**Product:** pulsed-DC ionizing air bar with built-in high-voltage supply

**Who needs it and why**
- Builders of web, packing and handling machines. Static makes film cling and attracts dust.
- The bar hangs over the work and blows positive and negative ions at it.

**Performance**
- Covers a web 400 mm wide, from 150 to 1,000 mm away.
- At 300 mm, takes a plate from ±1,000 V to ±100 V within 3 s.
- Uses no more than 250 l/min of free air at 3 bar.

**Fits the machine**
- 24 V DC, 10 W at most.
- Supply plug: 8P8C (IEC 60603-7). Pins 1 and 2 alarm, 3 and 6 earth, 4 and 5 plus, 7 and 8 zero.
- Clean dry air up to 5 bar, through a 6 mm tube (ISO 14743). Flow is set at the bar.
- Hangs from two M4 screws, 100 to 400 mm apart depending on the machine. Each point takes a 50 N pull away from the bar.
- Within 700 x 90 x 50 mm, without tube and plug. Mass up to 1.2 kg.

**Use and care**
- On/off, pulse rate and balance are set at the bar. Keys need no more than 5 N.
- A fault shows on the bar and at the machine's alarm input.
- Emitter points are wiped with alcohol monthly. Worn ones are changed without tools and without opening the bar.

**Safety**
- No sharp point stands proud.
- A touched point gives no more than 0.1 mA steady current, and the others keep working.

**Environment**
- Indoors, 0 to 40 °C, with the ozone the bar itself makes.

**Business**
- 3,000 a year.
- Middle of the market: cost matters, but not ahead of reliability.

---

## What the brief turns into

Three things must share a slim bar: air at 5 bar, points at several kilovolts, and low-voltage electronics. The points must also come out by hand. I take 7 kV of each polarity, well above the roughly 3 kV at which corona starts.

The load cases are 5 bar in the air path, 50 N on one mount, and a temperature 20 K either side of assembly at 20 °C.

## How many points

Neighbouring points alternate in polarity, so like points sit two pitches apart. At 100 mm pitch that is 200 mm, more than the nearest working distance of 150 mm, and the web would see stripes. At 25 mm pitch, air use and cleaning double. I choose ten points at 50 mm. They span 450 mm, and like points are 100 mm apart.

## Keeping 7 kV and 5 bar apart

| Choice | Options | Decision |
|---|---|---|
| Body | Aluminium extrusion | Loses: each live contact has only 0.4 mm of air round its flange, and 7 kV jumps that |
| | Two moulded halves | Loses: a 580 mm tool for 3,000 a year, and a long seam beside the duct |
| | **PVC extrusion** | Insulates, and has no seam along the duct |
| Insulation | Fill the electronics channel | Loses: 28 x 40 x 580 mm is 650 cm³, about 0.65 kg |
| | **6.5 mm layer over the high-voltage board** | About 70 g |
| Mount | T-slot in the PVC | Loses: PVC creeps under a clamped screw |
| | **Aluminium rail** | Holds its clamp and can be earthed |

The housing has a 10 mm duct behind the nozzle face and a 28 mm wide channel behind that. A bus board lies flat on the duct's back wall. Ten brass contacts pass through the wall into nuts soldered on the board. Each has an O-ring under its flange, and the air presses it on its seat.

The resin stands 2.9 mm over the nuts, so it sees 7 / 2.9 = 2.4 kV/mm. It is soft because the housing grows more than the board: (70 - 14) x 10⁻⁶ x 225 mm x 20 K = 0.25 mm at the outer contacts. Their holes leave 0.4 mm each side.

## A point that unscrews by hand

A fixed needle would need a tool or an opened bar. Instead, each needle is moulded into a nozzle with four grip ribs and a hollow M10 x 1.25 stem. A spring on the needle's tail presses on the contact, so one thread connects both air and current. The nozzle comes out in about five turns.

Two 0.5 mm jets flank each needle, 0.39 mm² in all. Choked air passes about 12 l/min per mm² and bar absolute. With a discharge factor of 0.8, ten nozzles at 3 bar use 0.39 x 4 x 12 x 0.8 x 10 = 150 l/min. Jets of 0.7 mm would use about 290. More than 30 mm² of duct stays open past each nozzle, about eight times the area of all the jets, so the far nozzles are fed much like the near ones.

At 5 bar a nozzle is pushed out with at most 0.5 x π/4 x 13.8² = 75 N. The first 4 mm of PVC thread carries this at about 1.2 MPa. The O-ring under the shoulder is squeezed 20%.

## What a finger meets

The tips sit 3 mm behind the rims. Three 22 MΩ resistors feed each needle, and the module adds 20 MΩ. A touched point gives 7,000 V / 86 MΩ = 0.08 mA. The other four of that polarity keep 7 x 66 / 86 = 5.4 kV.

## Earth, and parts that grow differently

The field needs an earthed electrode near the tips. A stainless strip in each side face lies about 19 mm from them. Both strips, the rail and the metal air inlet meet on one steel plate under the inlet cap, which metal standoffs join to the earth of the socket board.

Against the rail the housing moves (70 - 23) x 10⁻⁶ x 580 x 20 = 0.55 mm. Rail and strips are therefore fixed at the inlet end only and stop 1.2 mm short of the blind cap.

## Hanging it

Two sliders run in the rail's T-slot, so the screw spacing is free. At 50 N on one 20 mm slider, each 1.6 mm lip takes 25 x 3.5 / (20 x 1.6² / 6) = 10 MPa. The rail's 1.4 mm feet take 14 MPa. The 2 mm PVC wall takes about 25 x 6.3 / (20 x 2² / 6) = 12 MPa, against a strength near 45. In the keypad's pocket that wall is only 1 mm thick, and the lamp windows pierce it beside the pocket. Even if these 77 mm held nothing, the rail, with a section modulus of about 200 mm³, would span them at 50 x 77 / (4 x 200) = 5 MPa and hand at most 25 N to the full wall at either end, which is the 12 MPa above. The pocket thins 26 of the wall's 40 mm. Bent by the rail only as far as the full wall, it takes 12 x 4 x 40 / (14 + 26 x 8) = 9 MPa, or 14 MPa between the key holes. Between the two close windows, 20 mm in from the seam, a pull that spreads at 45° gives 12 x 20 / 60 x 80 / (2.5 x 8 + 2.5) = 14 MPa. Only the bar's own 10 N stays on, a fifth of the pull, so creep is slight.

## Keys and control

The control board hangs from the keypad wall on 5 mm spacers, which puts the 7 mm switch buttons level with the outside face. Embossed keys stand 0.3 mm clear of them. The film can sink 1 mm into a pocket, while gap and switch travel need 0.55 mm. At the widest gap a key under a 0.3 mm film would take up to 10 N, twice the limit, of which the switch needs 1.6 N. The film is therefore 0.1 mm thick. That leaves about 1.6 + 8.4 / 3 = 4.4 N before the switch's own tolerance, to be measured. The film also wears through sooner, so its life in strokes needs a test. The controller drives the two modules in turn. It watches their current, and a fault lights a lamp and switches the alarm pins.

## Pieces and processes at 3,000 a year

| Piece | Material | Process and what it asks |
|---|---|---|
| Housing | PVC | Extrude, mill, drill, ream, tap; one section, open screw ports |
| Rail | 6063-T6 | Extrude, anodise, saw; 0.3 mm play on the housing |
| Sliders | 6061-T6 | Saw from a profile, drill, tap |
| Ground strips | Stainless 304 | Laser, one bend at a radius of one thickness |
| Earth plate | Galvanised DX51D | Laser, flat |
| Caps | ABS V0 | Mould; 1° draft |
| Blind plug | PVC | Mould; cements to the housing |
| Inlet plug | C360 brass | Turn from hexagon bar, nickel |
| Nozzles (30,000) | ABS V0 | Mould round the needle, unscrewing thread sleeve |
| Needles (30,000) | Tungsten | Cut and grind wire |
| Springs (30,000) | Stainless 304 | Coil |
| Contacts (30,000) | C260 brass | Cold head, roll thread, nickel |
| Boards | FR4 | Etch, place, solder |
| Potting | Polyurethane | Pour between foam dams |
| Overlay | PET | Form warm, trim |
| Windows | Acrylic | Laser |
| Labels, foam dams | PET, foam | Die cut |

Bought: elbow flow valve, two potted high-voltage modules, jack, switches, FKM rings, spacers, inserts and screws.

## Order of assembly

1. Slide in the bus board and drive the ten contacts through the nozzle holes.
2. Cement the blind plug, leak-test the duct, set the dams and pour the resin.
3. Join the socket board to the earth plate. Plug the leads to the control board outside the inlet end.
4. Slide in the control board low, lift it and screw it to the keypad wall. Lay on the earth plate.
5. Slide on strips and rail. Fit the inlet plug, earth screws, sliders and both caps.
6. Fit valve, nozzles, windows and overlay.

## Check against the brief

| Target | Verdict |
|---|---|
| 400 mm web, 150 to 1,000 mm | Points span 450 mm; evenness and reach to be tested |
| Discharge within 3 s | To be tested |
| 250 l/min at 3 bar | Met: about 150 |
| 24 V, 10 W | Met: about 3 W, one 2 W module at a time plus about 1 W of control |
| Plug and tube | Met: 8P8C jack, 6 mm push-in port; pin order still to be checked on the socket board's circuit |
| 5 bar | Met by sums: 1.6 MPa in the thinnest duct wall and 1.2 MPa in the thread with 75 N on a nozzle, against 45 for PVC; 52 N on each end plug, 13 N for each of the four cap screws round it; every bar is leak-tested |
| M4 screws 100 to 400 mm apart | Met: sliders move along the rail |
| 50 N on a mount | Met by sums: 14 MPa in the rail, against about 170; 12 MPa in the full PVC wall, 14 MPa in the keypad's pocket and between the windows, against 45 |
| 700 x 90 x 50 mm | Met: 625 x 77 x 43 mm, valve open and elbow swung aside |
| 1.2 kg | Met: about 1.0 kg |
| Settings at the bar, fault signal | Provided; to be tested |
| Keys within 5 N | Not shown: about 4.4 N at the widest gap, without the switch's tolerance; to be measured, with a lighter switch if it exceeds 5 N |
| Points changed without tools | Met |
| No point proud | Met: 3 mm behind the rim |
| 0.1 mA, others keep working | Met: 0.08 mA and 5.4 kV |
| 0 to 40 °C | Met for growth; electronics to be tested |
| Ozone and alcohol | To be tested |
| Middle cost | Not costed; parts, tools and labour must be priced before release |

These weak spots stay open, and the buyer has still to be asked about the first four:
- The elbow covers the socket until it is swung aside.
- A fingertip pressed into a 9.4 mm nozzle mouth may reach the needle, so safety there rests on the resistors. If that won't do, the needle must sit deeper.
- The potted bus board can't be repaired.
- Reaching the control board means peeling off the overlay and the round sticker.
- The earth plate's ring round the inlet hexagon narrows to 1.3 mm, so the valve's tightening torque needs a test. If the ring yields, the plate must be thicker.

design.py (build123d, millimetres) builds the pieces and their assembly, and ends with product, the parts list, where each made piece names the folder of its shop programs. Its other words: bodies: what moves as one, the first standing still; joins: how the copies of a body hold; joints: a tree, each at 0 in the pose drawn; after: joints that move first; holds_by: the pair that keeps a setting, or hand, or load; lifted: off the floor for this move; stops: copies that meet at the end of a range; order: each copy with the way it comes from, and how far; show: about six seconds of the product at work; comes_out: pulls right out; in_place: wound, tied or threaded where it sits; yearly: how many are made in a year; spec: the ratings, loads, sizes and flows of such a product; harnesses: wires and cables with their ends, holds and runs, cut to length. Part 1 of 2:

FILE: design.py
"""In the bar's own frame x runs along it from the inlet, y from the nozzle face to the rail, z from the middle plane."""
from build123d import *


LENGTH, WIDTH, THICK, CORNER, WALL, PLAY = 600, 62, 32, 4, 2, 0.2
TOP = THICK / 2
INSIDE = TOP - WALL
AXIS_Z = TOP + WALL
NOZZLES, PITCH = 10, 50
NOZZLE_X = [PITCH * (i - (NOZZLES - 1) / 2) for i in range(NOZZLES)]

# End caps: depths count outward from the seat
CAP_DEPTH, CAP_STEP, CAP_OVER, DRAFT = 9, 2, 0.5, 1
COLLAR, APRON, APRON_Y = 2, 10, 19
NOTCH_Y, NOTCH_FLOOR, FIN = 51.5, 4.5, 10
COUNTERBORE, INSERT_D, INLET_HOLE = 5, 5, 14.6
SCREW_HOLE, BOSS = 2.8, 7.8
SEAT_X = LENGTH / 2 - CAP_DEPTH
PLATE_T = 1.5  # earth plate under the inlet cap
START, END = PLATE_T - SEAT_X, SEAT_X

# Housing and rail
SEAM_Y, DUCT_Y = 57, 9
DUCT_D, PARTITION_Y = 10, 17
PORT_D, PORT_SLIT, PORT_BOSS = 1.7, 0.9, 4.6  # ports for ST2.2 screws
DUCT_SCREWS = [(DUCT_Y + dy, z) for dy in (-5.5, 5.5) for z in (-12, 12)]
BACK_SCREWS = [(SEAM_Y, z) for z in (-11, 11)]
EARTH_SCREW = (52.6, 0)  # earths the rail and is its only fixed point
RAIL_PLAY, END_GAP = 0.3, 1.2  # rail and strips end short of the blind cap, as the housing shrinks more in the cold
RAIL_FOOT_Y, SLOT_FLOOR_Y, SLOT_LIP_Y, SLOT_W, SLOT_MOUTH = 53, 55.7, 60.4, 13.4, 6.4
SLIDER_X, SLIDER_L, SLIDER_H, SLIDER_TOP, WASHER_T = (-180, 180), 20, 5.6, WIDTH - 2 * PLAY, 1
STRIP_SEEN, STRIP_L = 6, 2 * SEAT_X - END_GAP
STRIP_W, STRIP_T, STRIP_Z, STRIP_BEND, LUG_W, LUG_H = 7.4, 0.5, 14.6, 0.5, 16, 5

# Nozzles: heights count from the shoulder to the mouth
NOZZLE_D, NOZZLE_H, NOZZLE_TAPER, RIB_D, RIB_CIRCLE, RIB_TURN = 16, 9, 3, 3.6, 14.8, 20
MOUTH_D, MOUTH_FLOOR = 9.4, 2.5
STEM_D, STEM_PITCH, STEM_L, STEM_BORE = 10, 1.25, 6.5, 5.6  # M10 x 1.25
NOZZLE_HOLE, TAPPED_L = 8.8, 10  # its hole in the housing
GROOVE_D, GROOVE_H = 13.8, 1.2  # squeezes by 20% a 9.5 x 1.5 O-ring that is stretched on the stem
JET_D, JET_SPAN = 0.5, 4.6  # a jet on each side of the needle, fed by the stem's bore
SLEEVE_D, SLEEVE_END = 3.6, -3.5  # grips the needle inside the stem
NEEDLE_D, NEEDLE_TAIL, NEEDLE_TIP, NEEDLE_POINT, NEEDLE_FLAT, NECK_D, NECK_L = 1.5, -6, 6, 3, 0.1, 1.2, 1.5

# High-voltage bus: a contact's heights count from its seat toward the needle
BOARD_T = 1.6
BUS_START, BUS_END, BUS_W, TRACK_Y = -265, 232, 27.2, 8.5  # the channel's walls centre it
FEEDS = [(-259, 0), (-207, TRACK_Y)]  # pads of the positive and the negative lead
CHAIN, CHIP_PITCH, CHIP = 3, 8.5, (7.4, 3.6, 1.3)  # resistors in series with each needle, and the room of one
POTTING_H, LEAD_D, DAM_T, DAM_H = 6.5, 2, 5, 8
CONTACT_Y, CONTACT_HOLE = 14.5, 3.8  # its play lets the housing grow along the board
THREAD_D, THREAD_PITCH, THREAD_L, SHANK_D, SHANK_L = 3, 0.5, 5, 2.7, 6  # M3
COLLAR_D, COLLAR_H = 5.7, 0.75  # carries a 5.5 x 1 O-ring and limits its squeeze to 25%
FLANGE_D, FLANGE_T, CONTACT_HEX, CONTACT_H = 8, 1, 5, 3.75
NUT_D, NUT_H, NUT_PILOT, PILOT_L = 6, 2, 4.2, 1.4
SPRING_WIRE, SPRING_D, SPRING_FREE = 0.25, 1.9, 9
SPRING_L = CONTACT_Y - CONTACT_H + SLEEVE_END

# Air plugs
PLUG_SEAT, PLUG_SEAT_L, SEAT_MOUTH = 11.5, 13, 12.5  # reamed, as the extruded duct is too inexact to seal
PLUG_D, PLUG_L, PLUG_HEAD = PLUG_SEAT - 0.1, 12, CAP_DEPTH - WALL - PLAY
PLUG_HEX, HEX_PLAY, PLUG_NOSE_D, PLUG_NOSE, PLUG_BORE = 15, 0.35, 14, 1.2, 5
HEX_ROOM = (PLUG_HEX + 1, 12, 1)  # the inlet cap clears the hexagon as it turns in its play
GLAND_D, GLAND_W, GLAND_Z = 9.1, 2, -8  # squeezes a 9 x 1.5 O-ring by 20%
PIPE_D, PIPE_PITCH, PIPE_L = 9.73, 0.907, 10.5  # ISO 7-1: R1/8 in Rp1/8, with sealant; the valve's taper is drawn straight
PIPE_CORE, PIPE_CORE_L = 8.6, 12.5

# Flow valve: heights count outward from the cap's face
VALVE_SEAT, VALVE_ARM, VALVE_TOP, VALVE_STEM_D, VALVE_WAY = 6, 11.5, 15, 10, 2.8
VALVE_PITCH, VALVE_TURN = 0.5, 4 * 360  # each way from half open
TUBE_D, TUBE_OFFSET, TUBE_TOP = 6, 18.5, 20  # ISO 14743 push-in port

# Power socket: IEC 60603-7 jack, 8P8C
JACK_Y, JACK_L, JACK_W, JACK_H = 31.5, 16.5, 15.6, 16.5
JACK_PINS = [(JACK_Y - 4.58 - 2.54 * (i % 2), 1.27 * (i - 3.5)) for i in range(8)]
JACK_PEGS = [(JACK_Y + 1.77, side * 11.43 / 2) for side in (-1, 1)]
TRIMMER_Y, TRIMMER_HOLE = 46, 4
STANDOFFS = [(y, side * z) for y, z in ((47, 8.5), (21.5, 10.6)) for side in (-1, 1)]
STANDOFF_L, STANDOFF_HEX, BOARD_HOLE = 7, 4.5, 2.7
SOCKET_FOOT_Y, SOCKET_L, SOCKET_W = 18, 32.3, 27
RING_T, LOCK_D, LOCK_T = 0.7, 5.5, 0.4  # ring terminal of the earth wire, and toothed washers
LUG_STACKS = [RING_T, LOCK_T, STRIP_T + LOCK_T, STRIP_T + LOCK_T]  # what each standoff's screw clamps on the plate
SOCKET_DEPTH = PLATE_T + STANDOFF_L + BOARD_T
PIGTAIL_AT, HEADER_X = (34, 10.2), -268  # leads from the socket board to the control board
PIGTAIL_WIRES = {"+24V": "red", "GND": "black", "TRIM": "blue", "ALARM_E": "grey", "ALARM_C": "white", "PE": "green-yellow"}

# Keypad and labels
PANEL_Y, KEY_SIZE, KEY_RISE = 37, 8, 0.3
KEY_X = [-238.5 + 11 * i for i in range(3)]
WINDOW_X, WINDOW_D = (-201, -186, -176), 5
WINDOW_SEAT, WINDOW_T = 7.5, 1  # a counterbore under the overlay
OVERLAY_X, OVERLAY, OVERLAY_T = -203, (110, 36, 4), 0.1  # a thicker film makes the keys too stiff
LABEL_AT, LABEL, LABEL_T = (218, 42.5), (80, 24, 1), 0.1
STICKER_X, STICKER_D = -127.5, 22
SOCKET_LABEL_Y, SOCKET_LABEL = 30.25, (25.5, 28, 0.5)
KEY_HOLE, KEY_TRAVEL, SWITCH_BODY, SWITCH_H = 4.2, 0.25, 3.5, 7  # the buttons end level with the housing's face
KEY_POCKET, POCKET_H = (44, 26, 4), 1  # lets the overlay sink through gap, travel and tolerance

# Control board, screwed to the keypad wall under overlay and sticker, with the two modules under it
CONTROL_Y, CONTROL_W, CONTROL_START, CONTROL_END = 40, 24, -277, -82
SPACERS = [(-253.5, PANEL_Y), (-200, 47), (-158, 32), (-121, 39)]
SPACER_D, SPACER_H, SPACER_PILOT, PANEL_HOLE, PANEL_SINK = 4.4, 5, 2.8, 2.4, 4.5  # M2
CONTROL_TOP = INSIDE - SPACER_H
CONTROL_Z = CONTROL_TOP - BOARD_T
MODULE_X, MODULE, WELL_D, WELL_L = (-188, -108), (50, 18, 15), 5, 18  # the output is a socket at the foot of a well
MODULE_SCREWS, MODULE_PINS = [(-20, 5.5), (20, -5.5)], [(-5, 6), (0, 6), (5, 6)]

UP = (Align.CENTER, Align.CENTER, Align.MIN)
DOWN = (Align.CENTER, Align.CENTER, Align.MAX)


def span(u0, u1, v0, v1, radius=0):
    """A rectangle given by its four sides."""
    with BuildSketch(mode=Mode.PRIVATE) as shape:
        with Locations(((u0 + u1) / 2, (v0 + v1) / 2)):
            Rectangle(u1 - u0, v1 - v0)
        if radius:
            fillet(shape.vertices(), radius)
    return shape.sketch


def outline(grow):
    """The bar's outside section, grown all round."""
    return span(-grow, WIDTH + grow, -TOP - grow, TOP + grow, CORNER + grow)


def turned(*profile):
    """A solid of revolution about z from (radius, z) corners."""
    with BuildPart(mode=Mode.PRIVATE) as solid:
        with BuildSketch(Plane.XZ):
            Polygon(*profile, align=None)
        revolve(axis=Axis.Z)
    return solid.part


def tube(bore, d, length):
    return turned((bore / 2, 0), (d / 2, 0), (d / 2, length), (bore / 2, length))


def back_rib():
    """The wall's turned-in edge: it takes a cap screw, and the rail slides over it."""
    y, z = BACK_SCREWS[1]
    with BuildSketch(mode=Mode.PRIVATE) as rib:
        with Locations((y, z)):
            RectangleRounded(PORT_BOSS, PORT_BOSS, 1.2)
        add(span(y - PORT_BOSS / 2, SEAM_Y, z, TOP))
        fillet(rib.vertices().sort_by_distance((SEAM_Y, z + PORT_BOSS / 2))[0], 0.7)
    return rib.sketch


def housing_section():
    ports = [(y, z) for y, z in DUCT_SCREWS if z > 0]
    with BuildSketch() as void:  # keeps the walls round the duct even
        add(span(WALL, PARTITION_Y - WALL, NOZZLE_HOLE / 2 + WALL + PLAY, STRIP_Z - 1.6))
        with Locations((DUCT_Y, 0)):
            Circle(PLUG_SEAT / 2 + WALL - PLAY, mode=Mode.SUBTRACT)
        with Locations(*ports):
            Circle(PORT_BOSS / 2, mode=Mode.SUBTRACT)
        fillet(void.vertices(), 0.5)
    with BuildSketch() as section:
        add(outline(0))
        add(span(0, SEAM_Y, 0, TOP), mode=Mode.INTERSECT)
        add(span(PARTITION_Y, SEAM_Y, 0, INSIDE), mode=Mode.SUBTRACT)
        add(back_rib())
        add(void.sketch, mode=Mode.SUBTRACT)
        with Locations(*ports, BACK_SCREWS[1]):
            Circle(PORT_D / 2, mode=Mode.SUBTRACT)
        with Locations((DUCT_Y, ports[0][1])):
            Rectangle(ports[1][0] - ports[0][0], PORT_SLIT, mode=Mode.SUBTRACT)
        with Locations(BACK_SCREWS[1]):
            Rectangle(PORT_SLIT, PORT_BOSS, align=DOWN[1:], mode=Mode.SUBTRACT)
        with Locations((DUCT_Y, STRIP_Z - PLAY)):  # undercut groove of the ground strip
            Rectangle(STRIP_W + 2 * PLAY, STRIP_T + 2 * PLAY, align=UP[1:], mode=Mode.SUBTRACT)
            Rectangle(STRIP_SEEN, WALL, align=UP[1:], mode=Mode.SUBTRACT)
        mirror(about=Plane.XZ)
        with Locations((DUCT_Y, 0)):
            Circle(DUCT_D / 2, mode=Mode.SUBTRACT)
    return section.sketch


def make_housing():
    with BuildPart() as housing:
        with BuildSketch(Plane.YZ.offset(START)):
            add(housing_section())
        extrude(amount=END - START)
        with Locations(Plane.XZ), GridLocations(PITCH, 0, NOZZLES, 1):
            for d, depth in (STEM_D, TAPPED_L), (NOZZLE_HOLE, CONTACT_Y), (CONTACT_HOLE, PARTITION_Y):
                Hole(d / 2, depth)
        with Locations(Location((START, DUCT_Y), (0, -90, 0)), Location((END, DUCT_Y), (0, 90, 0))):
            CounterSinkHole(PLUG_SEAT / 2, SEAT_MOUTH / 2, PLUG_SEAT_L, 90)
        with BuildSketch(Plane.XY.offset(TOP)), Locations((KEY_X[1], PANEL_Y)):
            RectangleRounded(*KEY_POCKET)
        extrude(amount=-POCKET_H, mode=Mode.SUBTRACT)
        with Locations(*[(x, PANEL_Y, TOP) for x in KEY_X]):
            Hole(KEY_HOLE / 2, WALL)
        with Locations(*[(x, PANEL_Y, TOP) for x in WINDOW_X]):
            CounterBoreHole(WINDOW_D / 2, WINDOW_SEAT / 2, WINDOW_T, WALL)
        with Locations(*[(*p, TOP) for p in SPACERS]):
            CounterSinkHole(PANEL_HOLE / 2, PANEL_SINK / 2, WALL, 90)
    return housing.part


def rail_section():
    room = offset(back_rib(), RAIL_PLAY, mode=Mode.PRIVATE)
    with BuildSketch() as section:
        add(outline(0))
        add(span(SEAM_Y, WIDTH, 0, TOP), mode=Mode.INTERSECT)
        add(span(SLOT_FLOOR_Y - 1.5, WIDTH, 0, SLOT_W / 2 + 1.5))
        add(span(RAIL_FOOT_Y, SLOT_LIP_Y, SLOT_W / 2, INSIDE - WALL, 0.4))  # foot behind the rib
        add(room, mode=Mode.SUBTRACT)
        add(span(EARTH_SCREW[0] - 1.6, SLOT_FLOOR_Y, 0, PORT_BOSS / 2))
        with Locations(EARTH_SCREW):
            Circle(PORT_D / 2, mode=Mode.SUBTRACT)
            Rectangle(WALL, PORT_SLIT, align=(Align.MAX, Align.CENTER), mode=Mode.SUBTRACT)
        add(span(SLOT_FLOOR_Y, SLOT_LIP_Y, 0, SLOT_W / 2), mode=Mode.SUBTRACT)
        add(span(SLOT_LIP_Y, WIDTH, 0, SLOT_MOUTH / 2), mode=Mode.SUBTRACT)
        mirror(about=Plane.XZ)
        slot = section.vertices().filter_by_position(Axis.Y, -SLOT_W / 2, SLOT_W / 2)
        fillet(slot.filter_by_position(Axis.X, SLOT_FLOOR_Y - PLAY, WIDTH), 0.4)
    return section.sketch


def make_rail():
    with BuildPart() as rail:
        with BuildSketch(Plane.YZ.offset(START)):
            add(rail_section())
        extrude(amount=END - END_GAP - START)
    return rail.part


def slider_section():
    with BuildSketch() as section:
        add(span(-SLIDER_H, SLOT_LIP_Y - SLIDER_TOP, PLAY - SLOT_W / 2, SLOT_W / 2 - PLAY, 0.5))
        add(span(-SLIDER_H, 0, PLAY - SLOT_MOUTH / 2, SLOT_MOUTH / 2 - PLAY, 0.4))
    return section.sketch


def make_slider():
    """Its M4 screw squeezes the rail's lips between it and the washer, or the user's bracket."""
    with BuildPart() as slider:
        with BuildSketch(Plane.YZ):
            add(slider_section())
        extrude(amount=SLIDER_L / 2, both=True)
        with Locations(Plane.XZ):
            Hole(2)
    return slider.part


def lug_outline(hand):
    """Two cap screws pass through it; its eye lies over a standoff."""
    holes = [(hand * (y - DUCT_Y), z - STRIP_Z) for y, z in [STANDOFFS[-1], *DUCT_SCREWS] if z > 0]
    u, v = holes[0]
    with BuildSketch() as lug:
        add(span(*sorted((-hand * LUG_W / 2, u + hand)), -LUG_H, -STRIP_BEND, 1))
        add(span(u - LOCK_D / 2, u + LOCK_D / 2, v - LOCK_D / 2, -STRIP_BEND, 2))
        with Locations(*holes):
            Circle(SCREW_HOLE / 2, mode=Mode.SUBTRACT)
    return lug.sketch


def make_ground_strip(hand=1):
    """A screw and toothed washer clamp the lug at x = 0 on the earth plate, with no plastic between."""
    with BuildPart() as strip:
        with BuildSketch(Plane.XZ) as side:
            add(span(-STRIP_T, STRIP_L, -LUG_H, STRIP_T))
            add(span(0, LENGTH, -LUG_H, 0), mode=Mode.SUBTRACT)
            fillet(side.vertices().sort_by_distance((0, 0))[0], STRIP_BEND)
            fillet(side.vertices().sort_by_distance((-STRIP_T, STRIP_T))[0], STRIP_BEND + STRIP_T)
        extrude(amount=STRIP_W / 2, both=True)
        with BuildSketch(Plane.YZ):
            add(lug_outline(hand))
        extrude(amount=-STRIP_T)
    return strip.part


def make_lower_ground_strip():
    return make_ground_strip(-1)


def make_earth_plate():
    """Carries the socket board, and ties its earth to both strips, the rail and the inlet plug."""
    with BuildPart() as plate:
        with BuildSketch():
            add(outline(0))
            with Locations((DUCT_Y, 0)):  # a ring spanner that takes the valve's torque off the inlet plug
                RegularPolygon((PLUG_HEX + HEX_PLAY) / 2, 6, major_radius=False, rotation=30, mode=Mode.SUBTRACT)
                with GridLocations(0, THICK, 1, 2):
                    Rectangle(STRIP_W + 0.6, 2 * WALL, mode=Mode.SUBTRACT)
            with Locations((JACK_Y, 0)):
                RectangleRounded(JACK_L + 1, JACK_W + 1, 0.8, mode=Mode.SUBTRACT)
            for d, places in (SCREW_HOLE, [*DUCT_SCREWS, *BACK_SCREWS, *STANDOFFS, EARTH_SCREW]), (TRIMMER_HOLE, [(TRIMMER_Y, 0)]):
                with Locations(*places):
                    Circle(d / 2, mode=Mode.SUBTRACT)
        extrude(amount=PLATE_T)
    return plate.part


def make_blind_cap():
    with BuildPart() as room:
        with BuildSketch() as plan:
            add(outline(CAP_OVER - WALL + PLAY))
            with Locations(*DUCT_SCREWS):
                Circle(BOSS / 2, mode=Mode.SUBTRACT)
            with Locations((WIDTH, TOP), (WIDTH, -TOP)):  # pads under the back screws
                RectangleRounded(16, 18, 3, mode=Mode.SUBTRACT)
            offset(amount=-0.8)
            offset(amount=0.8)
        extrude(amount=CAP_DEPTH - WALL, taper=DRAFT)
        with BuildSketch(Plane.XY.offset(NOTCH_FLOOR - WALL)):
            add(span(NOTCH_Y - WALL, WIDTH + WALL, -THICK, THICK))
            add(span(0, SEAM_Y - INSERT_D, WALL - FIN / 2, FIN / 2 - WALL), mode=Mode.SUBTRACT)
        extrude(amount=CAP_DEPTH, taper=-DRAFT, mode=Mode.SUBTRACT)
        fillet(room.edges().group_by(Axis.Z)[-1], 0.5)
    with BuildPart() as cap:
        with BuildSketch(Plane.XY.offset(CAP_STEP)):
            add(outline(WALL))
        extrude(amount=-CAP_STEP - APRON, taper=DRAFT)
        extrude(outline(PLAY), -APRON, taper=-DRAFT, mode=Mode.SUBTRACT)
        with BuildSketch(Plane.XY.offset(-COLLAR)):  # the collar is long only round the duct
            add(span(APRON_Y, 2 * WIDTH, -THICK, THICK))
        extrude(amount=-APRON, taper=-DRAFT, mode=Mode.SUBTRACT)
        with BuildSketch(Plane.XY.offset(CAP_STEP)):
            add(outline(CAP_OVER))
        extrude(amount=CAP_DEPTH - CAP_STEP, taper=DRAFT)
        fillet(cap.edges().group_by(Axis.Z)[-1], 0.6)
        with BuildSketch(Plane.XY.offset(NOTCH_FLOOR)):  # notches for the back screws, either side of the fin
            add(span(NOTCH_Y, 2 * WIDTH, FIN / 2, THICK))
            add(span(NOTCH_Y, 2 * WIDTH, -THICK, -FIN / 2))
        extrude(amount=CAP_DEPTH, taper=-DRAFT, mode=Mode.SUBTRACT)
        add(room.part, mode=Mode.SUBTRACT)
        with BuildSketch(Plane.XY.offset(CAP_DEPTH)), Locations(*DUCT_SCREWS):
            Circle(COUNTERBORE / 2)
        extrude(amount=CAP_STEP - CAP_DEPTH, taper=DRAFT, mode=Mode.SUBTRACT)
        for d, places in (SCREW_HOLE, DUCT_SCREWS + BACK_SCREWS), (INSERT_D, [(SEAM_Y, 0)]):
            with Locations(*places):
                Hole(d / 2)
    return cap.part


def make_inlet_cap():
    with BuildPart() as cap:
        add(make_blind_cap())
        with BuildSketch(Plane.XY.offset(CAP_DEPTH - WALL)):
            for d, y in (INLET_HOLE, DUCT_Y), (TRIMMER_HOLE, TRIMMER_Y):
                with Locations((y, 0)):
                    Circle(d / 2)
            with Locations((JACK_Y, 0)):
                Rectangle(JACK_L + 2 * PLAY, JACK_W + 2 * PLAY)
        extrude(amount=WALL, mode=Mode.SUBTRACT)
        with BuildSketch():  # this half of the seat stands on the strips' lugs alone
            add(outline(PLAY))
            add(span(JACK_Y, 2 * WIDTH, -THICK, THICK), mode=Mode.SUBTRACT)
        extrude(amount=STRIP_T, mode=Mode.SUBTRACT)
        with BuildSketch(), Locations((DUCT_Y, 0)):
            RectangleRounded(*HEX_ROOM)
        extrude(amount=CAP_DEPTH - WALL, taper=DRAFT, mode=Mode.SUBTRACT)
    return cap.part


def make_inlet_plug():
    """An O-ring seals it, the earth plate holds its hexagon, and the cap keeps it in."""
    head = PLUG_HEAD + PLATE_T
    with BuildPart() as plug:
        with BuildSketch():
            RegularPolygon(PLUG_HEX / 2, 6, major_radius=False)
        extrude(amount=head)
        Cylinder(PLUG_NOSE_D / 2, head + PLUG_NOSE, align=UP)
        Cylinder(PLUG_D / 2, PLUG_L, align=DOWN)
        chamfer(plug.edges().group_by(Axis.Z)[0], 0.5)
        with Locations((0, 0, GLAND_Z - GLAND_W)):
            add(tube(GLAND_D, PLUG_SEAT, GLAND_W), mode=Mode.SUBTRACT)
        with Locations((0, 0, head + PLUG_NOSE)):
            Hole(PLUG_BORE / 2)
            Hole(PIPE_CORE / 2, PIPE_CORE_L)
            Hole(PIPE_D / 2, PIPE_L)
    return plug.part


def make_blind_plug():
    """A cup whose rim the blind cap catches if the cement lets go."""
    r, tip = PLUG_D / 2, PLUG_HEAD + PLUG_L
    with BuildPart() as plug:
        with BuildSketch(Plane.XZ) as half:
            Polygon((r - 1.4, 0), (r + 1.2, 0), (r + 1, PLUG_HEAD), (r, PLUG_HEAD), (r - 0.11, tip - 0.5), (r - 0.6, tip), (0, tip),
                    (0, tip - WALL), (r - WALL, tip - WALL), align=None)
            fillet(half.vertices().sort_by_distance((r - WALL, tip - WALL))[0], 1)
        revolve(axis=Axis.Z)
    return plug.part


def make_nozzle():
    """Moulded round the needle's necked shank, and changed with it; its stem screws into the housing."""
    draft, floor = 0.1, MOUTH_FLOOR - WALL
    with BuildPart() as nozzle:
        with BuildSketch() as grip:
            Circle(NOZZLE_D / 2)
            with PolarLocations(RIB_CIRCLE / 2, 4):
                Circle(RIB_D / 2)
            fillet(grip.vertices().sort_by_distance((0, 0))[:8], 1)
        extrude(amount=NOZZLE_H, taper=NOZZLE_TAPER)
        fillet(nozzle.edges().group_by(Axis.Z)[-1], 0.3)
        with Locations((0, 0, MOUTH_FLOOR)):
            Cone(MOUTH_D / 2 - 0.2, MOUTH_D / 2, NOZZLE_H - MOUTH_FLOOR, align=UP, mode=Mode.SUBTRACT)
        fillet(nozzle.edges().filter_by_position(Axis.Z, MOUTH_FLOOR - PLAY, MOUTH_FLOOR + PLAY), 1)
        fillet(nozzle.faces().sort_by(Axis.Z)[-1].inner_wires()[0].edges(), 0.5)
        Cylinder(STEM_D / 2, STEM_L, align=DOWN)
        chamfer(nozzle.edges().group_by(Axis.Z)[0], 0.9)  # leads the thread in
        add(tube(STEM_D, GROOVE_D, GROOVE_H), mode=Mode.SUBTRACT)
        fillet(nozzle.edges().filter_by_position(Axis.Z, GROOVE_H - PLAY, GROOVE_H + PLAY), 0.3)
        add(turned((0, -STEM_L), (STEM_BORE / 2 + draft, -STEM_L), (STEM_BORE / 2, floor), (SLEEVE_D / 2, floor),
                   (SLEEVE_D / 2 - draft, SLEEVE_END), (0, SLEEVE_END)), mode=Mode.SUBTRACT)
        with GridLocations(JET_SPAN, 0, 2, 1):
            Hole(JET_D / 2)
        add(make_needle(), mode=Mode.SUBTRACT)
    return nozzle.part


def make_needle():
    """Its neck keys it in the nozzle."""
    r, neck = NEEDLE_D / 2, NECK_D / 2
    return turned((0, NEEDLE_TAIL), (r, NEEDLE_TAIL), (r, -NECK_L), (neck, -NECK_L), (neck, 0), (r, 0), (r, NEEDLE_TIP - NEEDLE_POINT),
                  (NEEDLE_FLAT / 2, NEEDLE_TIP), (0, NEEDLE_TIP))


def make_needle_spring():
    """Its first coils are wound on to the needle's tail and grip it; the others press on the contact."""
    return tube(SPRING_D - 2 * SPRING_WIRE, SPRING_D, SPRING_L)


def make_contact():
    """A sealing screw, driven through the nozzle's hole into the bus board's nut. The air presses it on its seat."""
    with BuildPart() as contact:
        with Locations((0, 0, -SHANK_L)):
            Cylinder(SHANK_D / 2, SHANK_L, align=UP)
            Cylinder(THREAD_D / 2, THREAD_L, align=UP)
        chamfer(contact.edges().group_by(Axis.Z)[0], THREAD_PITCH)
        Cylinder(COLLAR_D / 2, COLLAR_H, align=UP)
        with Locations((0, 0, COLLAR_H)):
            Cylinder(FLANGE_D / 2, FLANGE_T, align=UP)
        with BuildSketch(Plane.XY.offset(COLLAR_H)):
            RegularPolygon(CONTACT_HEX / 2, 6, major_radius=False)
        extrude(amount=CONTACT_H - COLLAR_H)
    return contact.part


def make_bus_board():
    """All its parts lie on the potted side, so it lies flat on the duct's back wall."""
    with BuildPart() as board:
        extrude(span(BUS_START, BUS_END, -BUS_W / 2, BUS_W / 2), BOARD_T)
        with GridLocations(PITCH, 0, NOZZLES, 1):
            Hole((NUT_PILOT + PLAY) / 2)
    return board.part


def make_dam():
    """Closed-cell foam, squeezed between the walls at each end of the bus board."""
    with BuildPart() as dam:
        Box(DAM_H, 2 * (INSIDE + PLAY), DAM_T, align=UP)
    return dam.part


def make_potting():
    """A soft resin that follows the housing's growth. It only insulates: the contacts' rings hold the air."""
    with BuildPart() as potting:
        extrude(span(BUS_START, BUS_END, -INSIDE, INSIDE), POTTING_H)
        extrude(span(BUS_START, BUS_END, -BUS_W / 2, BUS_W / 2), BOARD_T, mode=Mode.SUBTRACT)
        with GridLocations(PITCH, 0, NOZZLES, 1):
            Hole(NUT_D / 2, BOARD_T + NUT_H)
            with Locations(*[(-k * CHIP_PITCH, 0, BOARD_T) for k in range(1, CHAIN + 1)]):
                Box(*CHIP, align=UP, mode=Mode.SUBTRACT)
        with Locations(*FEEDS):
            Hole(LEAD_D / 2)
    return potting.part


def make_control_board():
    with BuildPart() as board:
        extrude(span(CONTROL_START, CONTROL_END, CONTROL_Y - CONTROL_W / 2, CONTROL_Y + CONTROL_W / 2, 1), BOARD_T)
        for d, places in (BOARD_HOLE, MODULE_SCREWS), (1, MODULE_PINS):
            with Locations(*[(x, CONTROL_Y) for x in MODULE_X]), Locations(*places):
                Hole(d / 2)
        with Locations(*SPACERS):
            Hole((SPACER_PILOT + PLAY) / 2)
    return board.part


def make_socket_board():
    with BuildPart() as board:
        with BuildSketch(), Locations((SOCKET_FOOT_Y + SOCKET_L / 2, 0)):
            RectangleRounded(SOCKET_L, SOCKET_W, 1)
        extrude(amount=BOARD_T)
        for d, places in (BOARD_HOLE, STANDOFFS), (3.45, JACK_PEGS), (0.9, JACK_PINS):
            with Locations(*places):
                Hole(d / 2)
    return board.part


def key_pads():
    with BuildPart() as pads:
        with BuildSketch(), Locations(*[(x - OVERLAY_X, 0) for x in KEY_X]):
            RectangleRounded(KEY_SIZE + 2 * KEY_RISE, KEY_SIZE + 2 * KEY_RISE, 0.5 + KEY_RISE)
        extrude(amount=KEY_RISE, taper=45)
    return pads.part


def make_overlay():
    """Self-adhesive film with three embossed keys, free of adhesive over the pocket."""
    pads = key_pads()
    with BuildPart() as overlay:
        with BuildSketch():
            RectangleRounded(*OVERLAY)
            with Locations(*[(x - OVERLAY_X, 0) for x in WINDOW_X]):
                Circle(WINDOW_D / 2, mode=Mode.SUBTRACT)
        extrude(amount=OVERLAY_T)
        with Locations((0, 0, OVERLAY_T)):
            add(pads)
        add(pads, mode=Mode.SUBTRACT)
    return overlay.part


def disc(d, height):
    with BuildPart() as round_piece:
        Cylinder(d / 2, height, align=UP)
    return round_piece.part


def make_window():
    return disc(WINDOW_SEAT - 0.3, WINDOW_T)


def make_sticker():
    return disc(STICKER_D, LABEL_T)


def make_warning_label():
    with BuildPart() as label:
        with BuildSketch():
            RectangleRounded(*LABEL)
        extrude(amount=LABEL_T)
    return label.part


def make_socket_label():
    with BuildPart() as label:
        with BuildSketch():
            RectangleRounded(*SOCKET_LABEL)
            with Locations((JACK_Y - SOCKET_LABEL_Y, 0)):
                RectangleRounded(JACK_L + 2 * PLAY, JACK_W + 2 * PLAY, 0.5, mode=Mode.SUBTRACT)
        extrude(amount=LABEL_T)
    return label.part


# Bought parts

def make_valve_stem():
    with BuildPart() as stem:
        with BuildSketch(Plane.XY.offset(0.5)):
            RegularPolygon(6, 6, major_radius=False, rotation=10)
        extrude(amount=5)
        add(turned((0, 0.5), (6, 0.5), (7, 1.1), (7, 4.9), (6, 5.5), (0, 5.5)), mode=Mode.INTERSECT)
        add(turned((0, -7), (PIPE_D / 2, -7), (PIPE_D / 2, 1), (5.8, 1), (5.8, 7), (VALVE_STEM_D / 2, 7),
                   (VALVE_STEM_D / 2, VALVE_TOP), (0, VALVE_TOP)))
        add(turned((0, -7), (1.5, -7), (1.5, VALVE_SEAT), (3.5, VALVE_SEAT), (3.5, 13), (2, 13), (2, VALVE_TOP), (0, VALVE_TOP)),
            mode=Mode.SUBTRACT)  # seat, chamber and needle thread
        with Locations(Plane.YZ), Locations((0, VALVE_ARM)):
            Cylinder(VALVE_WAY / 2, VALVE_STEM_D, align=UP, mode=Mode.SUBTRACT)
    return stem.part


def make_valve_elbow():
    arm, port = Pos(0, 0, VALVE_ARM) * Rot(0, 90, 0), Pos(TUBE_OFFSET, 0, VALVE_ARM) * Rot(90, 0, 0)
    with BuildPart() as elbow:
        add(turned((0, 7), (6.4, 7), (6.2, 16.5), (5.7, 17), (0, 17)))
        with Locations(arm):
            add(turned((0, 0), (4.4, 0), (4.4, 8), (4, 8), (4, TUBE_OFFSET + 6), (0, TUBE_OFFSET + 6)))
        with Locations(port):  # tube socket with its release sleeve
            add(turned((0, -4.2), (3, -4.2), (5.8, -1), (5.8, TUBE_TOP - 2.4), (4.2, TUBE_TOP - 2.4), (4.2, TUBE_TOP - 1.4),
                       (5.6, TUBE_TOP - 1.4), (5.6, TUBE_TOP - 0.5), (5.1, TUBE_TOP), (0, TUBE_TOP)))
            add(turned((0, -2), (2, -2), (2, 6), (TUBE_D / 2, 6), (TUBE_D / 2, TUBE_TOP - 0.4), (TUBE_D / 2 + 0.4, TUBE_TOP),
                       (0, TUBE_TOP)), mode=Mode.SUBTRACT)
        with Locations(arm):
            Cylinder(VALVE_WAY / 2, TUBE_OFFSET, align=UP, mode=Mode.SUBTRACT)
        Hole(VALVE_STEM_D / 2)
    return elbow.part


def make_valve_knob():
    with BuildPart() as knob:
        add(turned((0, 17.2), (5, 17.2), (4.8, 22.5), (4.3, 23), (0, 23)))
        with Locations((0, 0, 17)), PolarLocations(5.2, 10):
            Cylinder(0.8, 6, align=UP, mode=Mode.SUBTRACT)
        add(turned((0, 5.2), (0.8, 5.2), (2, 10), (2, 10.5), (2.5, 10.5), (2.5, 11), (2, 11), (2, 18), (0, 18)))  # needle
    return knob.part


def make_jack():
    with BuildPart() as jack:
        with Locations((JACK_Y, 0)):
            Box(JACK_L, JACK_W, JACK_H, align=UP)
        with BuildSketch(Plane.XY.offset(JACK_H)), Locations((JACK_Y - 5, 0)):
            for height, width in (6.9, 11.9), (9, 6.3), (11, 4.1):  # plug and latch
                Rectangle(height, width, align=(Align.MIN, Align.CENTER))
        extrude(amount=-13, mode=Mode.SUBTRACT)
        for d, places in (3.2, JACK_PEGS), (0.6, JACK_PINS):
            with Locations(*places):
                Cylinder(d / 2, 3, align=DOWN)
    return jack.part


def make_module():
    with BuildPart() as module:
        Box(*MODULE, align=DOWN)
        fillet(module.edges().filter_by(Axis.Z), 1.5)
        with Locations(*MODULE_SCREWS):
            Hole(1.25, 6)
        with Locations(*MODULE_PINS):
            Cylinder(0.4, 3, align=UP)
        with Locations(module.faces().sort_by(Axis.X)[-1]):
            Hole(WELL_D / 2, WELL_L)
    return module.part


def make_switch():
    with BuildPart() as switch:
        Box(6, 6, SWITCH_BODY, align=UP)
        with GridLocations(0, 4.5, 1, 2):
            Box(9, 0.7, 0.3, align=UP)
        with Locations((0, 0, SWITCH_BODY)):
            Hole(1.8, 1.5 + KEY_TRAVEL)
    return switch.part


def make_switch_button():
    with BuildPart() as button:
        with Locations((0, 0, SWITCH_H)):
            Cylinder(1.75, SWITCH_H - SWITCH_BODY + 1.5, align=DOWN)
    return button.part


def make_o_ring(bore, cord):
    with BuildPart() as ring:
        Torus((bore + cord) / 2, cord / 2)
    return ring.part


def make_tapping_screw(length):
    with BuildPart() as screw:
        add(turned((0, -length), (0.2, -length), (1.1, 1.8 - length), (1.1, 0), (2.1, 0), (2.1, 1), (1.4, 1.8), (0, 1.8)))
        with Locations((0, 0, 1.8)), PolarLocations(0, 2, angular_range=180):
            Box(2, 0.5, 1, align=DOWN, mode=Mode.SUBTRACT)
    return screw.part


def make_pan_screw(d, length):
    return turned((0, -length), (d / 2, -length), (d / 2, 0), (d, 0), (d, 0.4 * d), (0.6 * d, 0.8 * d), (0, 0.8 * d))


def make_panel_screw():
    return turned((0, -6), (1, -6), (1, 1 - PANEL_SINK / 2), (PANEL_SINK / 2, 0), (0, 0))


def make_washer():
    return tube(4.3, 12, WASHER_T)


def make_toothed_washer():
    return tube(2.7, LOCK_D, LOCK_T)


def make_insert():
    return turned((2, -6), (INSERT_D / 2, -6), (INSERT_D / 2, 0), (2, 0))


def make_standoff():
    with BuildPart() as standoff:
        with BuildSketch():
            RegularPolygon(STANDOFF_HEX / 2, 6, major_radius=False)
        extrude(amount=STANDOFF_L)
        Hole(1.25)
    return standoff.part


def make_solder_nut(thread_d, d, height, pilot):
    return turned((thread_d / 2, -PILOT_L), (pilot / 2, -PILOT_L), (pilot / 2, 0), (d / 2, 0), (d / 2, height), (thread_d / 2, height))


def at(x=0, y=0, z=0):
    """A point of the bar as it lies: inlet toward -y, nozzles toward +x."""
    return -y, x, AXIS_Z + z


def place(x=0, y=0, z=0, roll=0):
    return Location(at(x, y, z), (0, 0, 90)) * Rot(roll, 0, 0)

if __name__ == "__main__":
    inlet, blind = (place(side * SEAT_X) * Plane((0, 0, 0), (0, 1, 0), (side, 0, 0)).location for side in (-1, 1))
    socket = inlet * Pos(0, 0, -SOCKET_DEPTH)
    bus = place(0, PARTITION_Y, roll=-90)
    valve = inlet * Pos(DUCT_Y, 0, CAP_DEPTH)
    seats = [place(x, roll=90) for x in NOZZLE_X]
    nozzle, needle, contact = make_nozzle(), make_needle(), make_contact()
    cap_screw, board_screw = make_tapping_screw(13), make_pan_screw(2.5, 5)
    assembly = Compound(children=[
        place() * make_housing(),  # Housing-1
        place() * make_rail(),  # Rail-1
        *[place(x, SLIDER_TOP) * make_slider() for x in SLIDER_X],  # Slider
        *[place(x, WIDTH, roll=-90) * make_washer() for x in SLIDER_X],  # Washer
        *[place(x, WIDTH + WASHER_T, roll=-90) * make_pan_screw(4, 6) for x in SLIDER_X],  # Slider screw
        place(-SEAT_X, DUCT_Y, STRIP_Z) * make_ground_strip(),  # Ground strip-1
        place(-SEAT_X, DUCT_Y, -STRIP_Z, roll=180) * make_lower_ground_strip(),  # Lower ground strip-1
        inlet * Pos(0, 0, -PLATE_T) * make_earth_plate(),  # Earth plate-1
        inlet * Pos(*EARTH_SCREW) * make_tapping_screw(9.5),  # Earth screw-1
        *[inlet * Pos(*p, z) * board_screw for p, z in zip(STANDOFFS, LUG_STACKS)],  # Lug screw
        *[inlet * Pos(*p, z - LOCK_T) * make_toothed_washer() for p, z in zip(STANDOFFS[1:], LUG_STACKS[1:])],  # Toothed washer
        inlet * make_inlet_cap(),  # Inlet cap-1
        blind * make_blind_cap(),  # Blind cap-1
        *[end * Pos(SEAM_Y, 0, CAP_DEPTH) * make_insert() for end in (inlet, blind)],  # Insert
        *[end * Pos(*p, CAP_STEP if p in DUCT_SCREWS else NOTCH_FLOOR) * cap_screw
          for end in (inlet, blind) for p in DUCT_SCREWS + BACK_SCREWS],  # Cap screw
        inlet * Location((DUCT_Y, 0, -PLATE_T), (0, 0, 30)) * make_inlet_plug(),  # Inlet plug-1
        inlet * Pos(DUCT_Y, 0, GLAND_Z - GLAND_W / 2 - PLATE_T) * make_o_ring(9, 1.5),  # Plug O-ring-1
        blind * Location((DUCT_Y, 0, PLUG_HEAD), (180, 0, 0)) * make_blind_plug(),  # Blind plug-1
        valve * make_valve_stem(),  # Valve stem-1
        valve * make_valve_elbow(),  # Valve elbow-1
        valve * make_valve_knob(),  # Valve knob-1
        *[seat * Rot(0, 0, RIB_TURN) * nozzle for seat in seats],  # Nozzle
        *[seat * needle for seat in seats],  # Needle
        *[seat * Pos(0, 0, CONTACT_H - CONTACT_Y) * make_needle_spring() for seat in seats],  # Needle spring
        *[seat * Pos(0, 0, GROOVE_H / 2) * make_o_ring(9.5, 1.5) for seat in seats],  # O-ring
        *[seat * Pos(0, 0, -CONTACT_Y) * contact for seat in seats],  # Contact
        *[seat * Pos(0, 0, COLLAR_H / 2 - CONTACT_Y) * make_o_ring(5.5, 1) for seat in seats],  # Contact O-ring
        *[bus * Pos(x, 0, BOARD_T) * make_solder_nut(THREAD_D, NUT_D, NUT_H, NUT_PILOT) for x in NOZZLE_X],  # Bus nut
        bus * make_bus_board(),  # Bus board-1
        *[place(x, PARTITION_Y + DAM_H / 2) * Plane.YZ.location * make_dam() for x in (BUS_START - DAM_T, BUS_END)],  # Dam
        bus * make_potting(),  # Potting-1
        place(0, 0, CONTROL_Z) * make_control_board(),  # Control board-1
        place(MODULE_X[0], CONTROL_Y, CONTROL_Z) * make_module(),  # Positive module-1
        place(MODULE_X[1], CONTROL_Y, CONTROL_Z) * make_module(),  # Negative module-1
        *[place(x + dx, CONTROL_Y + dy, CONTROL_TOP) * board_screw for x in MODULE_X for dx, dy in MODULE_SCREWS],  # Board screw
        *[place(x, PANEL_Y, CONTROL_TOP) * make_switch() for x in KEY_X],  # Switch
        *[place(x, PANEL_Y, CONTROL_TOP) * make_switch_button() for x in KEY_X],  # Switch button
        *[place(*p, CONTROL_TOP) * make_solder_nut(2, SPACER_D, SPACER_H, SPACER_PILOT) for p in SPACERS],  # Spacer
        *[place(*p, TOP) * make_panel_screw() for p in SPACERS],  # Panel screw
        socket * make_socket_board(),  # Socket board-1
        socket * Pos(0, 0, BOARD_T) * make_jack(),  # Jack-1
        *[socket * Pos(*p, BOARD_T) * make_standoff() for p in STANDOFFS],  # Standoff
        *[socket * Location((*p, 0), (180, 0, 0)) * board_screw for p in STANDOFFS],  # Board screw
        *[place(x, PANEL_Y, TOP - WINDOW_T) * make_window() for x in WINDOW_X],  # Window
        place(OVERLAY_X, PANEL_Y, TOP) * make_overlay(),  # Overlay-1
        place(*LABEL_AT, TOP) * make_warning_label(),  # Warning label-1
        place(STICKER_X, PANEL_Y, TOP) * make_sticker(),  # Sticker-1
        inlet * Pos(SOCKET_LABEL_Y, 0, CAP_DEPTH) * make_socket_label(),  # Socket label-1
    ])


def copies(name, last, first=1):
    return [f"{name}-{n}" for n in range(first, last + 1)]


def put(names, way, travel):
    return {"put": names, "from": way, "travel": travel}


def made(name, material, finish, **more):
    return {name: {"folder": name.lower().replace(" ", "_"), "material": material, "finish": finish, **more}}


def thread(male, d, pitch, start, end):
    return {"male": male, "d": d, "pitch": pitch, "from": start, "to": end}


NEAR, FAR, FRONT, BACK, ABOVE, BELOW = (0, -1, 0), (0, 1, 0), (1, 0, 0), (-1, 0, 0), (0, 0, 1), (0, 0, -1)
KEYS = {1: "power key", 2: "plus key", 3: "minus key"}
CARTRIDGES = {n: f"nozzle {n}" for n in range(1, NOZZLES + 1)}
MOUNTS = {1: "near slider", 2: "far slider"}
APART = SLIDER_X[1] - SLIDER_X[0] - SLIDER_L
SLIDES = {1: [START + SLIDER_L / 2 - SLIDER_X[0], APART], 2: [-APART, END - SLIDER_L / 2 - SLIDER_X[1]]}
MODULES = ["Positive module-1", "Negative module-1"]
VALVE = "elbow flow control valve, R1/8 to 6 mm push-in tube, 10 bar"
SWITCH = "tactile switch 6 x 6 x 7, 1.6 N, 12 V 50 mA"
MODULE_THREADS = [thread(False, 2.5, 0.45, (*p, 0), (*p, -6)) for p in MODULE_SCREWS]  # in brass inserts
STEM_THREAD = thread(True, STEM_D, STEM_PITCH, (0, 0, 0), (0, 0, -STEM_L))
HV_MODULE = "potted HV module 24 V 2 W to {}7 kV, with bleeder, 20 Mohm output resistor and 10 kV well socket"
HV_LEADS = [("Positive", "J1", "HV_POS", "red", 140), ("Negative", "J2", "HV_NEG", "white", 170)]
WELL_Z, LEAD_Y = CONTROL_Z - MODULE[2] / 2, PARTITION_Y + POTTING_H + 5
TUBE_PORT = at(-LENGTH / 2 - VALVE_ARM, DUCT_Y + TUBE_OFFSET, TUBE_TOP - 2)

product = {
    "name": "Pulsed DC ionizing air bar",
    "yearly": 3000,
    "pieces": {
        **made("Housing", "PVC", "#eee7d3 plastic",
               threads=[thread(False, STEM_D, STEM_PITCH, (x, 0, 0), (x, TAPPED_L, 0)) for x in NOZZLE_X]),
        **made("Rail", "aluminium 6063-T6", "anodised aluminium"),
        **made("Slider", "aluminium 6061-T6", "aluminium"),
        **made("Ground strip", "stainless steel 304", "stainless steel"),
        **made("Lower ground strip", "stainless steel 304", "stainless steel"),
        **made("Earth plate", "galvanised steel DX51D", "zinc steel"),
        **made("Inlet cap", "ABS V0", "#8f9495 plastic"),
        **made("Blind cap", "ABS V0", "#8f9495 plastic"),
        **made("Inlet plug", "brass C360", "nickel"),
        **made("Blind plug", "PVC", "#eee7d3 plastic"),
        **made("Nozzle", "ABS V0", "#ebe6cc plastic", threads=[STEM_THREAD]),
        **made("Needle", "tungsten", "polished steel"),  # bare polished tungsten
        **made("Needle spring", "stainless steel 304", "stainless steel"),
        **made("Contact", "brass C260", "nickel",
               threads=[thread(True, THREAD_D, THREAD_PITCH, (0, 0, -SHANK_L), (0, 0, THREAD_L - SHANK_L))]),
        **made("Bus board", "FR4", "green plastic"),
        **made("Control board", "FR4", "green plastic"),
        **made("Socket board", "FR4", "green plastic"),
        **made("Potting", "cast polyurethane", "black plastic"),
        **made("Dam", "foam", "black foam"),
        **made("Window", "acrylic", "clear"),
        **made("Overlay", "PET", "#1b9ad6 plastic", flexible=True),
        **made("Warning label", "PET", "#d9eef5 plastic"),
        **made("Sticker", "PET", "white plastic"),
        **made("Socket label", "PET", "#e4e7ee plastic"),
        "Valve stem": {"bought": VALVE, "material": "brass", "finish": "nickel", "grams": 11,
                       "threads": [thread(True, PIPE_D, PIPE_PITCH, (0, 0, 0.5), (0, 0, -7)),
                                   thread(False, 4, VALVE_PITCH, (0, 0, VALVE_TOP), (0, 0, 13))]},
        "Valve elbow": {"bought": VALVE, "material": "PBT", "finish": "#dfe0da plastic", "grams": 4},
        "Valve knob": {"bought": VALVE, "finish": "#8fd0ee plastic", "grams": 2,
                       "threads": [thread(True, 4, VALVE_PITCH, (0, 0, 17.2), (0, 0, 11))]},
        "Positive module": {"bought": HV_MODULE.format("+"), "finish": "black plastic", "grams": 26, "threads": MODULE_THREADS},
        "Negative module": {"bought": HV_MODULE.format("-"), "finish": "black plastic", "grams": 26, "threads": MODULE_THREADS},
        "Jack": {"bought": "RJ45 8P8C modular jack, vertical, 1.5 A", "finish": "#e6dfd3 plastic", "grams": 3},
        "Switch": {"bought": SWITCH, "finish": "black plastic", "grams": 0.2},
        "Switch button": {"bought": SWITCH, "finish": "black plastic", "grams": 0.03},
        "O-ring": {"bought": "ORING 9.5x1.5", "material": "rubber FKM"},
        "Contact O-ring": {"bought": "ORING 5.5x1", "material": "rubber FKM"},
        "Plug O-ring": {"bought": "ORING 9x1.5", "material": "rubber FKM"},
        "Cap screw": {"bought": "TAPPING 2.2x13"},
        "Earth screw": {"bought": "TAPPING 2.2x9.5"},
        "Board screw": {"bought": "ISO7045 M2.5x5"},  # with thread lock
        "Lug screw": {"bought": "ISO7045 M2.5x5"},  # with thread lock
        "Panel screw": {"bought": "ISO10642 M2x6"},
        "Toothed washer": {"bought": "toothed lock washer DIN 6797 A M2.5, 2.7 x 5.5 x 0.4", "material": "stainless spring steel 301",
                           "finish": "stainless steel"},
        "Slider screw": {"bought": "ISO7045 M4x6"},  # with thread lock, once the bar is hung
        "Washer": {"bought": "large washer ISO 7093 M4, 4.3 x 12 x 1", "material": "stainless steel 304", "finish": "stainless steel"},
        "Insert": {"bought": "INSERT M4x6"},
        "Standoff": {"bought": "hexagon spacer M2.5 x 7, tapped through", "material": "brass", "finish": "nickel",
                     "threads": [thread(False, 2.5, 0.45, (0, 0, 0), (0, 0, STANDOFF_L))]},
        "Bus nut": {"bought": "surface-mount spacer M3 x 2, tapped through, tinned", "material": "steel", "finish": "tin",
                    "threads": [thread(False, THREAD_D, THREAD_PITCH, (0, 0, -PILOT_L), (0, 0, NUT_H))]},
        "Spacer": {"bought": "surface-mount spacer M2 x 5, tapped through, tinned", "material": "steel", "finish": "tin",
                   "threads": [thread(False, 2, 0.4, (0, 0, SPACER_H), (0, 0, -PILOT_L))]},
    },
    "bodies": {"bar": [], "knob": ["Valve knob-1"], "elbow": ["Valve elbow-1"],
               **{name: [f"Nozzle-{n}", f"Needle-{n}", f"Needle spring-{n}", f"O-ring-{n}"] for n, name in CARTRIDGES.items()},
               **{name: [f"Slider-{n}", f"Washer-{n}", f"Slider screw-{n}"] for n, name in MOUNTS.items()},
               # The overlay sinks with each button
               **{key: [f"Switch button-{n}"] for n, key in KEYS.items()}},
    "joins": [
        *[[f"Nozzle-{n}", f"Needle-{n}", "overmould"] for n in CARTRIDGES],
        *[[f"Needle spring-{n}", f"Needle-{n}", "press"] for n in CARTRIDGES],
        *[[a, "Bus board-1", "solder"] for a in copies("Bus nut", NOZZLES)],
        *[[a, "Control board-1", "solder"] for a in copies("Switch", 3) + copies("Spacer", 4) + MODULES],
        *[[a, "Housing-1", "glue"] for a in ["Blind plug-1", "Potting-1", "Overlay-1", "Warning label-1", "Sticker-1", *copies("Dam", 2)]],
        *[[a, "Overlay-1", "glue"] for a in copies("Window", 3)],
        ["Potting-1", "Bus board-1", "glue"], ["Socket label-1", "Inlet cap-1", "glue"], ["Jack-1", "Socket board-1", "solder"],
        ["Insert-1", "Inlet cap-1", "press"], ["Insert-2", "Blind cap-1", "press"],  # knurled and set hot
    ],
    "joints": [
        {"name": "valve", "type": "screw", "on": "bar", "moves": "knob", "at": at(-LENGTH / 2 - VALVE_TOP, DUCT_Y), "axis": FAR,
         "pitch": VALVE_PITCH, "range": [-VALVE_TURN, VALVE_TURN], "holds_by": ["Valve knob-1", "Valve stem-1"]},
        {"name": "swivel", "type": "hinge", "on": "bar", "moves": "elbow", "at": at(-LENGTH / 2 - VALVE_ARM, DUCT_Y), "axis": FAR,
         "holds_by": ["Valve elbow-1", "Valve stem-1"], "lifted": True},  # the tube port also swivels on its arm
        *[{"name": name, "type": "screw", "on": "bar", "moves": name, "at": at(NOZZLE_X[n - 1]), "axis": FRONT,
           "pitch": STEM_PITCH, "range": [0, 360 * STEM_L / STEM_PITCH], "comes_out": True} for n, name in CARTRIDGES.items()],
        *[{"name": name, "type": "slide", "on": "bar", "moves": name, "at": at(SLIDER_X[n - 1], SLOT_LIP_Y), "axis": FAR,
           "range": SLIDES[n], "holds_by": [f"Washer-{n}", "Rail-1"]} for n, name in MOUNTS.items()],
        *[{"name": key, "type": "slide", "on": "bar", "moves": key, "at": at(KEY_X[n - 1], PANEL_Y, TOP), "axis": BELOW,
           "range": [0, KEY_TRAVEL], "holds_by": [f"Switch button-{n}", f"Switch-{n}"]} for n, key in KEYS.items()],
    ],
    "stops": [
        *[{"joint": "valve", "at": a, "between": ["Valve knob-1", "Valve stem-1"]} for a in (-VALVE_TURN, VALVE_TURN)],
        *[{"joint": name, "at": 0, "between": [f"Nozzle-{n}", "Housing-1"]} for n, name in CARTRIDGES.items()],
        *[{"joint": MOUNTS[n], "at": a, "between": [f"Slider-{n}", other]}
          for n, ends in ((1, ("Earth plate-1", "Slider-2")), (2, ("Slider-1", "Blind cap-1"))) for a, other in zip(SLIDES[n], ends)],
        *[{"joint": key, "at": KEY_TRAVEL, "between": [f"Switch button-{n}", f"Switch-{n}"]} for n, key in KEYS.items()],
    ],
    "order": [
        {"put": ["Housing-1"]},
        {"group": "bus", "steps": [{"put": ["Bus board-1"]}, put(copies("Bus nut", NOZZLES), BACK, 10)]},
        put(["@bus"], NEAR, LENGTH),
        *[step for n in CARTRIDGES for step in (
            {"group": f"contact {n}", "steps": [{"put": [f"Contact-{n}"]}, put([f"Contact O-ring-{n}"], BACK, 10)]},
            put([f"@contact {n}"], FRONT, 25))],
        put(["Blind plug-1"], FAR, 20),
        put(["Dam-1"], NEAR, 40),
        put(["Dam-2"], FAR, 70),
        {"put": ["Potting-1"], "in_place": "poured"},  # once the duct has passed its leak test
        {"group": "socket", "steps": [{"put": ["Socket board-1"]}, put(["Jack-1"], NEAR, 10), put(copies("Standoff", 4), NEAR, 20),
                                      put(copies("Board screw", 8, 5), FAR, 10)]},
        {"group": "earth", "steps": [{"put": ["Earth plate-1"]}, put(["@socket"], FAR, 25), put(["Toothed washer-1"], NEAR, 10),
                                     put(["Lug screw-2"], NEAR, 10)]},
        {"group": "control", "steps": [{"put": ["Control board-1"]}, put(copies("Switch", 3) + copies("Switch button", 3), ABOVE, 10),
                                       put(copies("Spacer", 4), ABOVE, 10), put(MODULES, BELOW, 10),
                                       put(copies("Board screw", 4), ABOVE, 10)]},
        {"put": ["@control"], "path": [(0, 0, -WALL - 0.5), (0, -220, 0)]},  # slid in low, then lifted with its buttons into their holes
        put(copies("Panel screw", 4), ABOVE, 10),
        put(["@earth"], NEAR, 30),
        put(["Ground strip-1", "Lower ground strip-1"], NEAR, LENGTH),
        put(copies("Toothed washer", 3, 2), NEAR, 10),
        put(copies("Lug screw", 4, 3), NEAR, 15),
        put(["Rail-1"], FAR, LENGTH),
        {"group": "inlet plug", "steps": [{"put": ["Inlet plug-1"]}, put(["Plug O-ring-1"], FAR, 10)]},
        put(["@inlet plug"], NEAR, 25),
        put(["Earth screw-1"], NEAR, 15),
        put(["Lug screw-1"], NEAR, 10),
        put(["Slider-1"], FAR, 500),
        put(["Slider-2"], FAR, 140),
        put(copies("Washer", 2), BACK, 10),
        put(copies("Slider screw", 2), BACK, 10),
        {"group": "inlet cap", "steps": [{"put": ["Inlet cap-1"]}, put(["Insert-1"], NEAR, 10)]},
        put(["@inlet cap"], NEAR, 30),
        put(copies("Cap screw", 6), NEAR, 25),
        {"group": "blind cap", "steps": [{"put": ["Blind cap-1"]}, put(["Insert-2"], FAR, 10)]},
        put(["@blind cap"], FAR, 30),
        put(copies("Cap screw", 12, 7), FAR, 25),
        put(["Socket label-1"], NEAR, 10),
        put(["Valve stem-1", "Valve elbow-1", "Valve knob-1"], NEAR, 15),
        # Each nozzle is moulded round its needle, not pushed on
        *[step for n, name in CARTRIDGES.items() for step in (
            {"group": name, "steps": [{"put": [f"Needle-{n}"]}, put([f"Nozzle-{n}"], FRONT, 20),
                                      put([f"Needle spring-{n}", f"O-ring-{n}"], BACK, 20)]},
            put([f"@{name}"], FRONT, 20))],
        put(copies("Window", 3), ABOVE, 10),
        put(["Overlay-1", "Warning label-1", "Sticker-1"], ABOVE, 10),
    ],
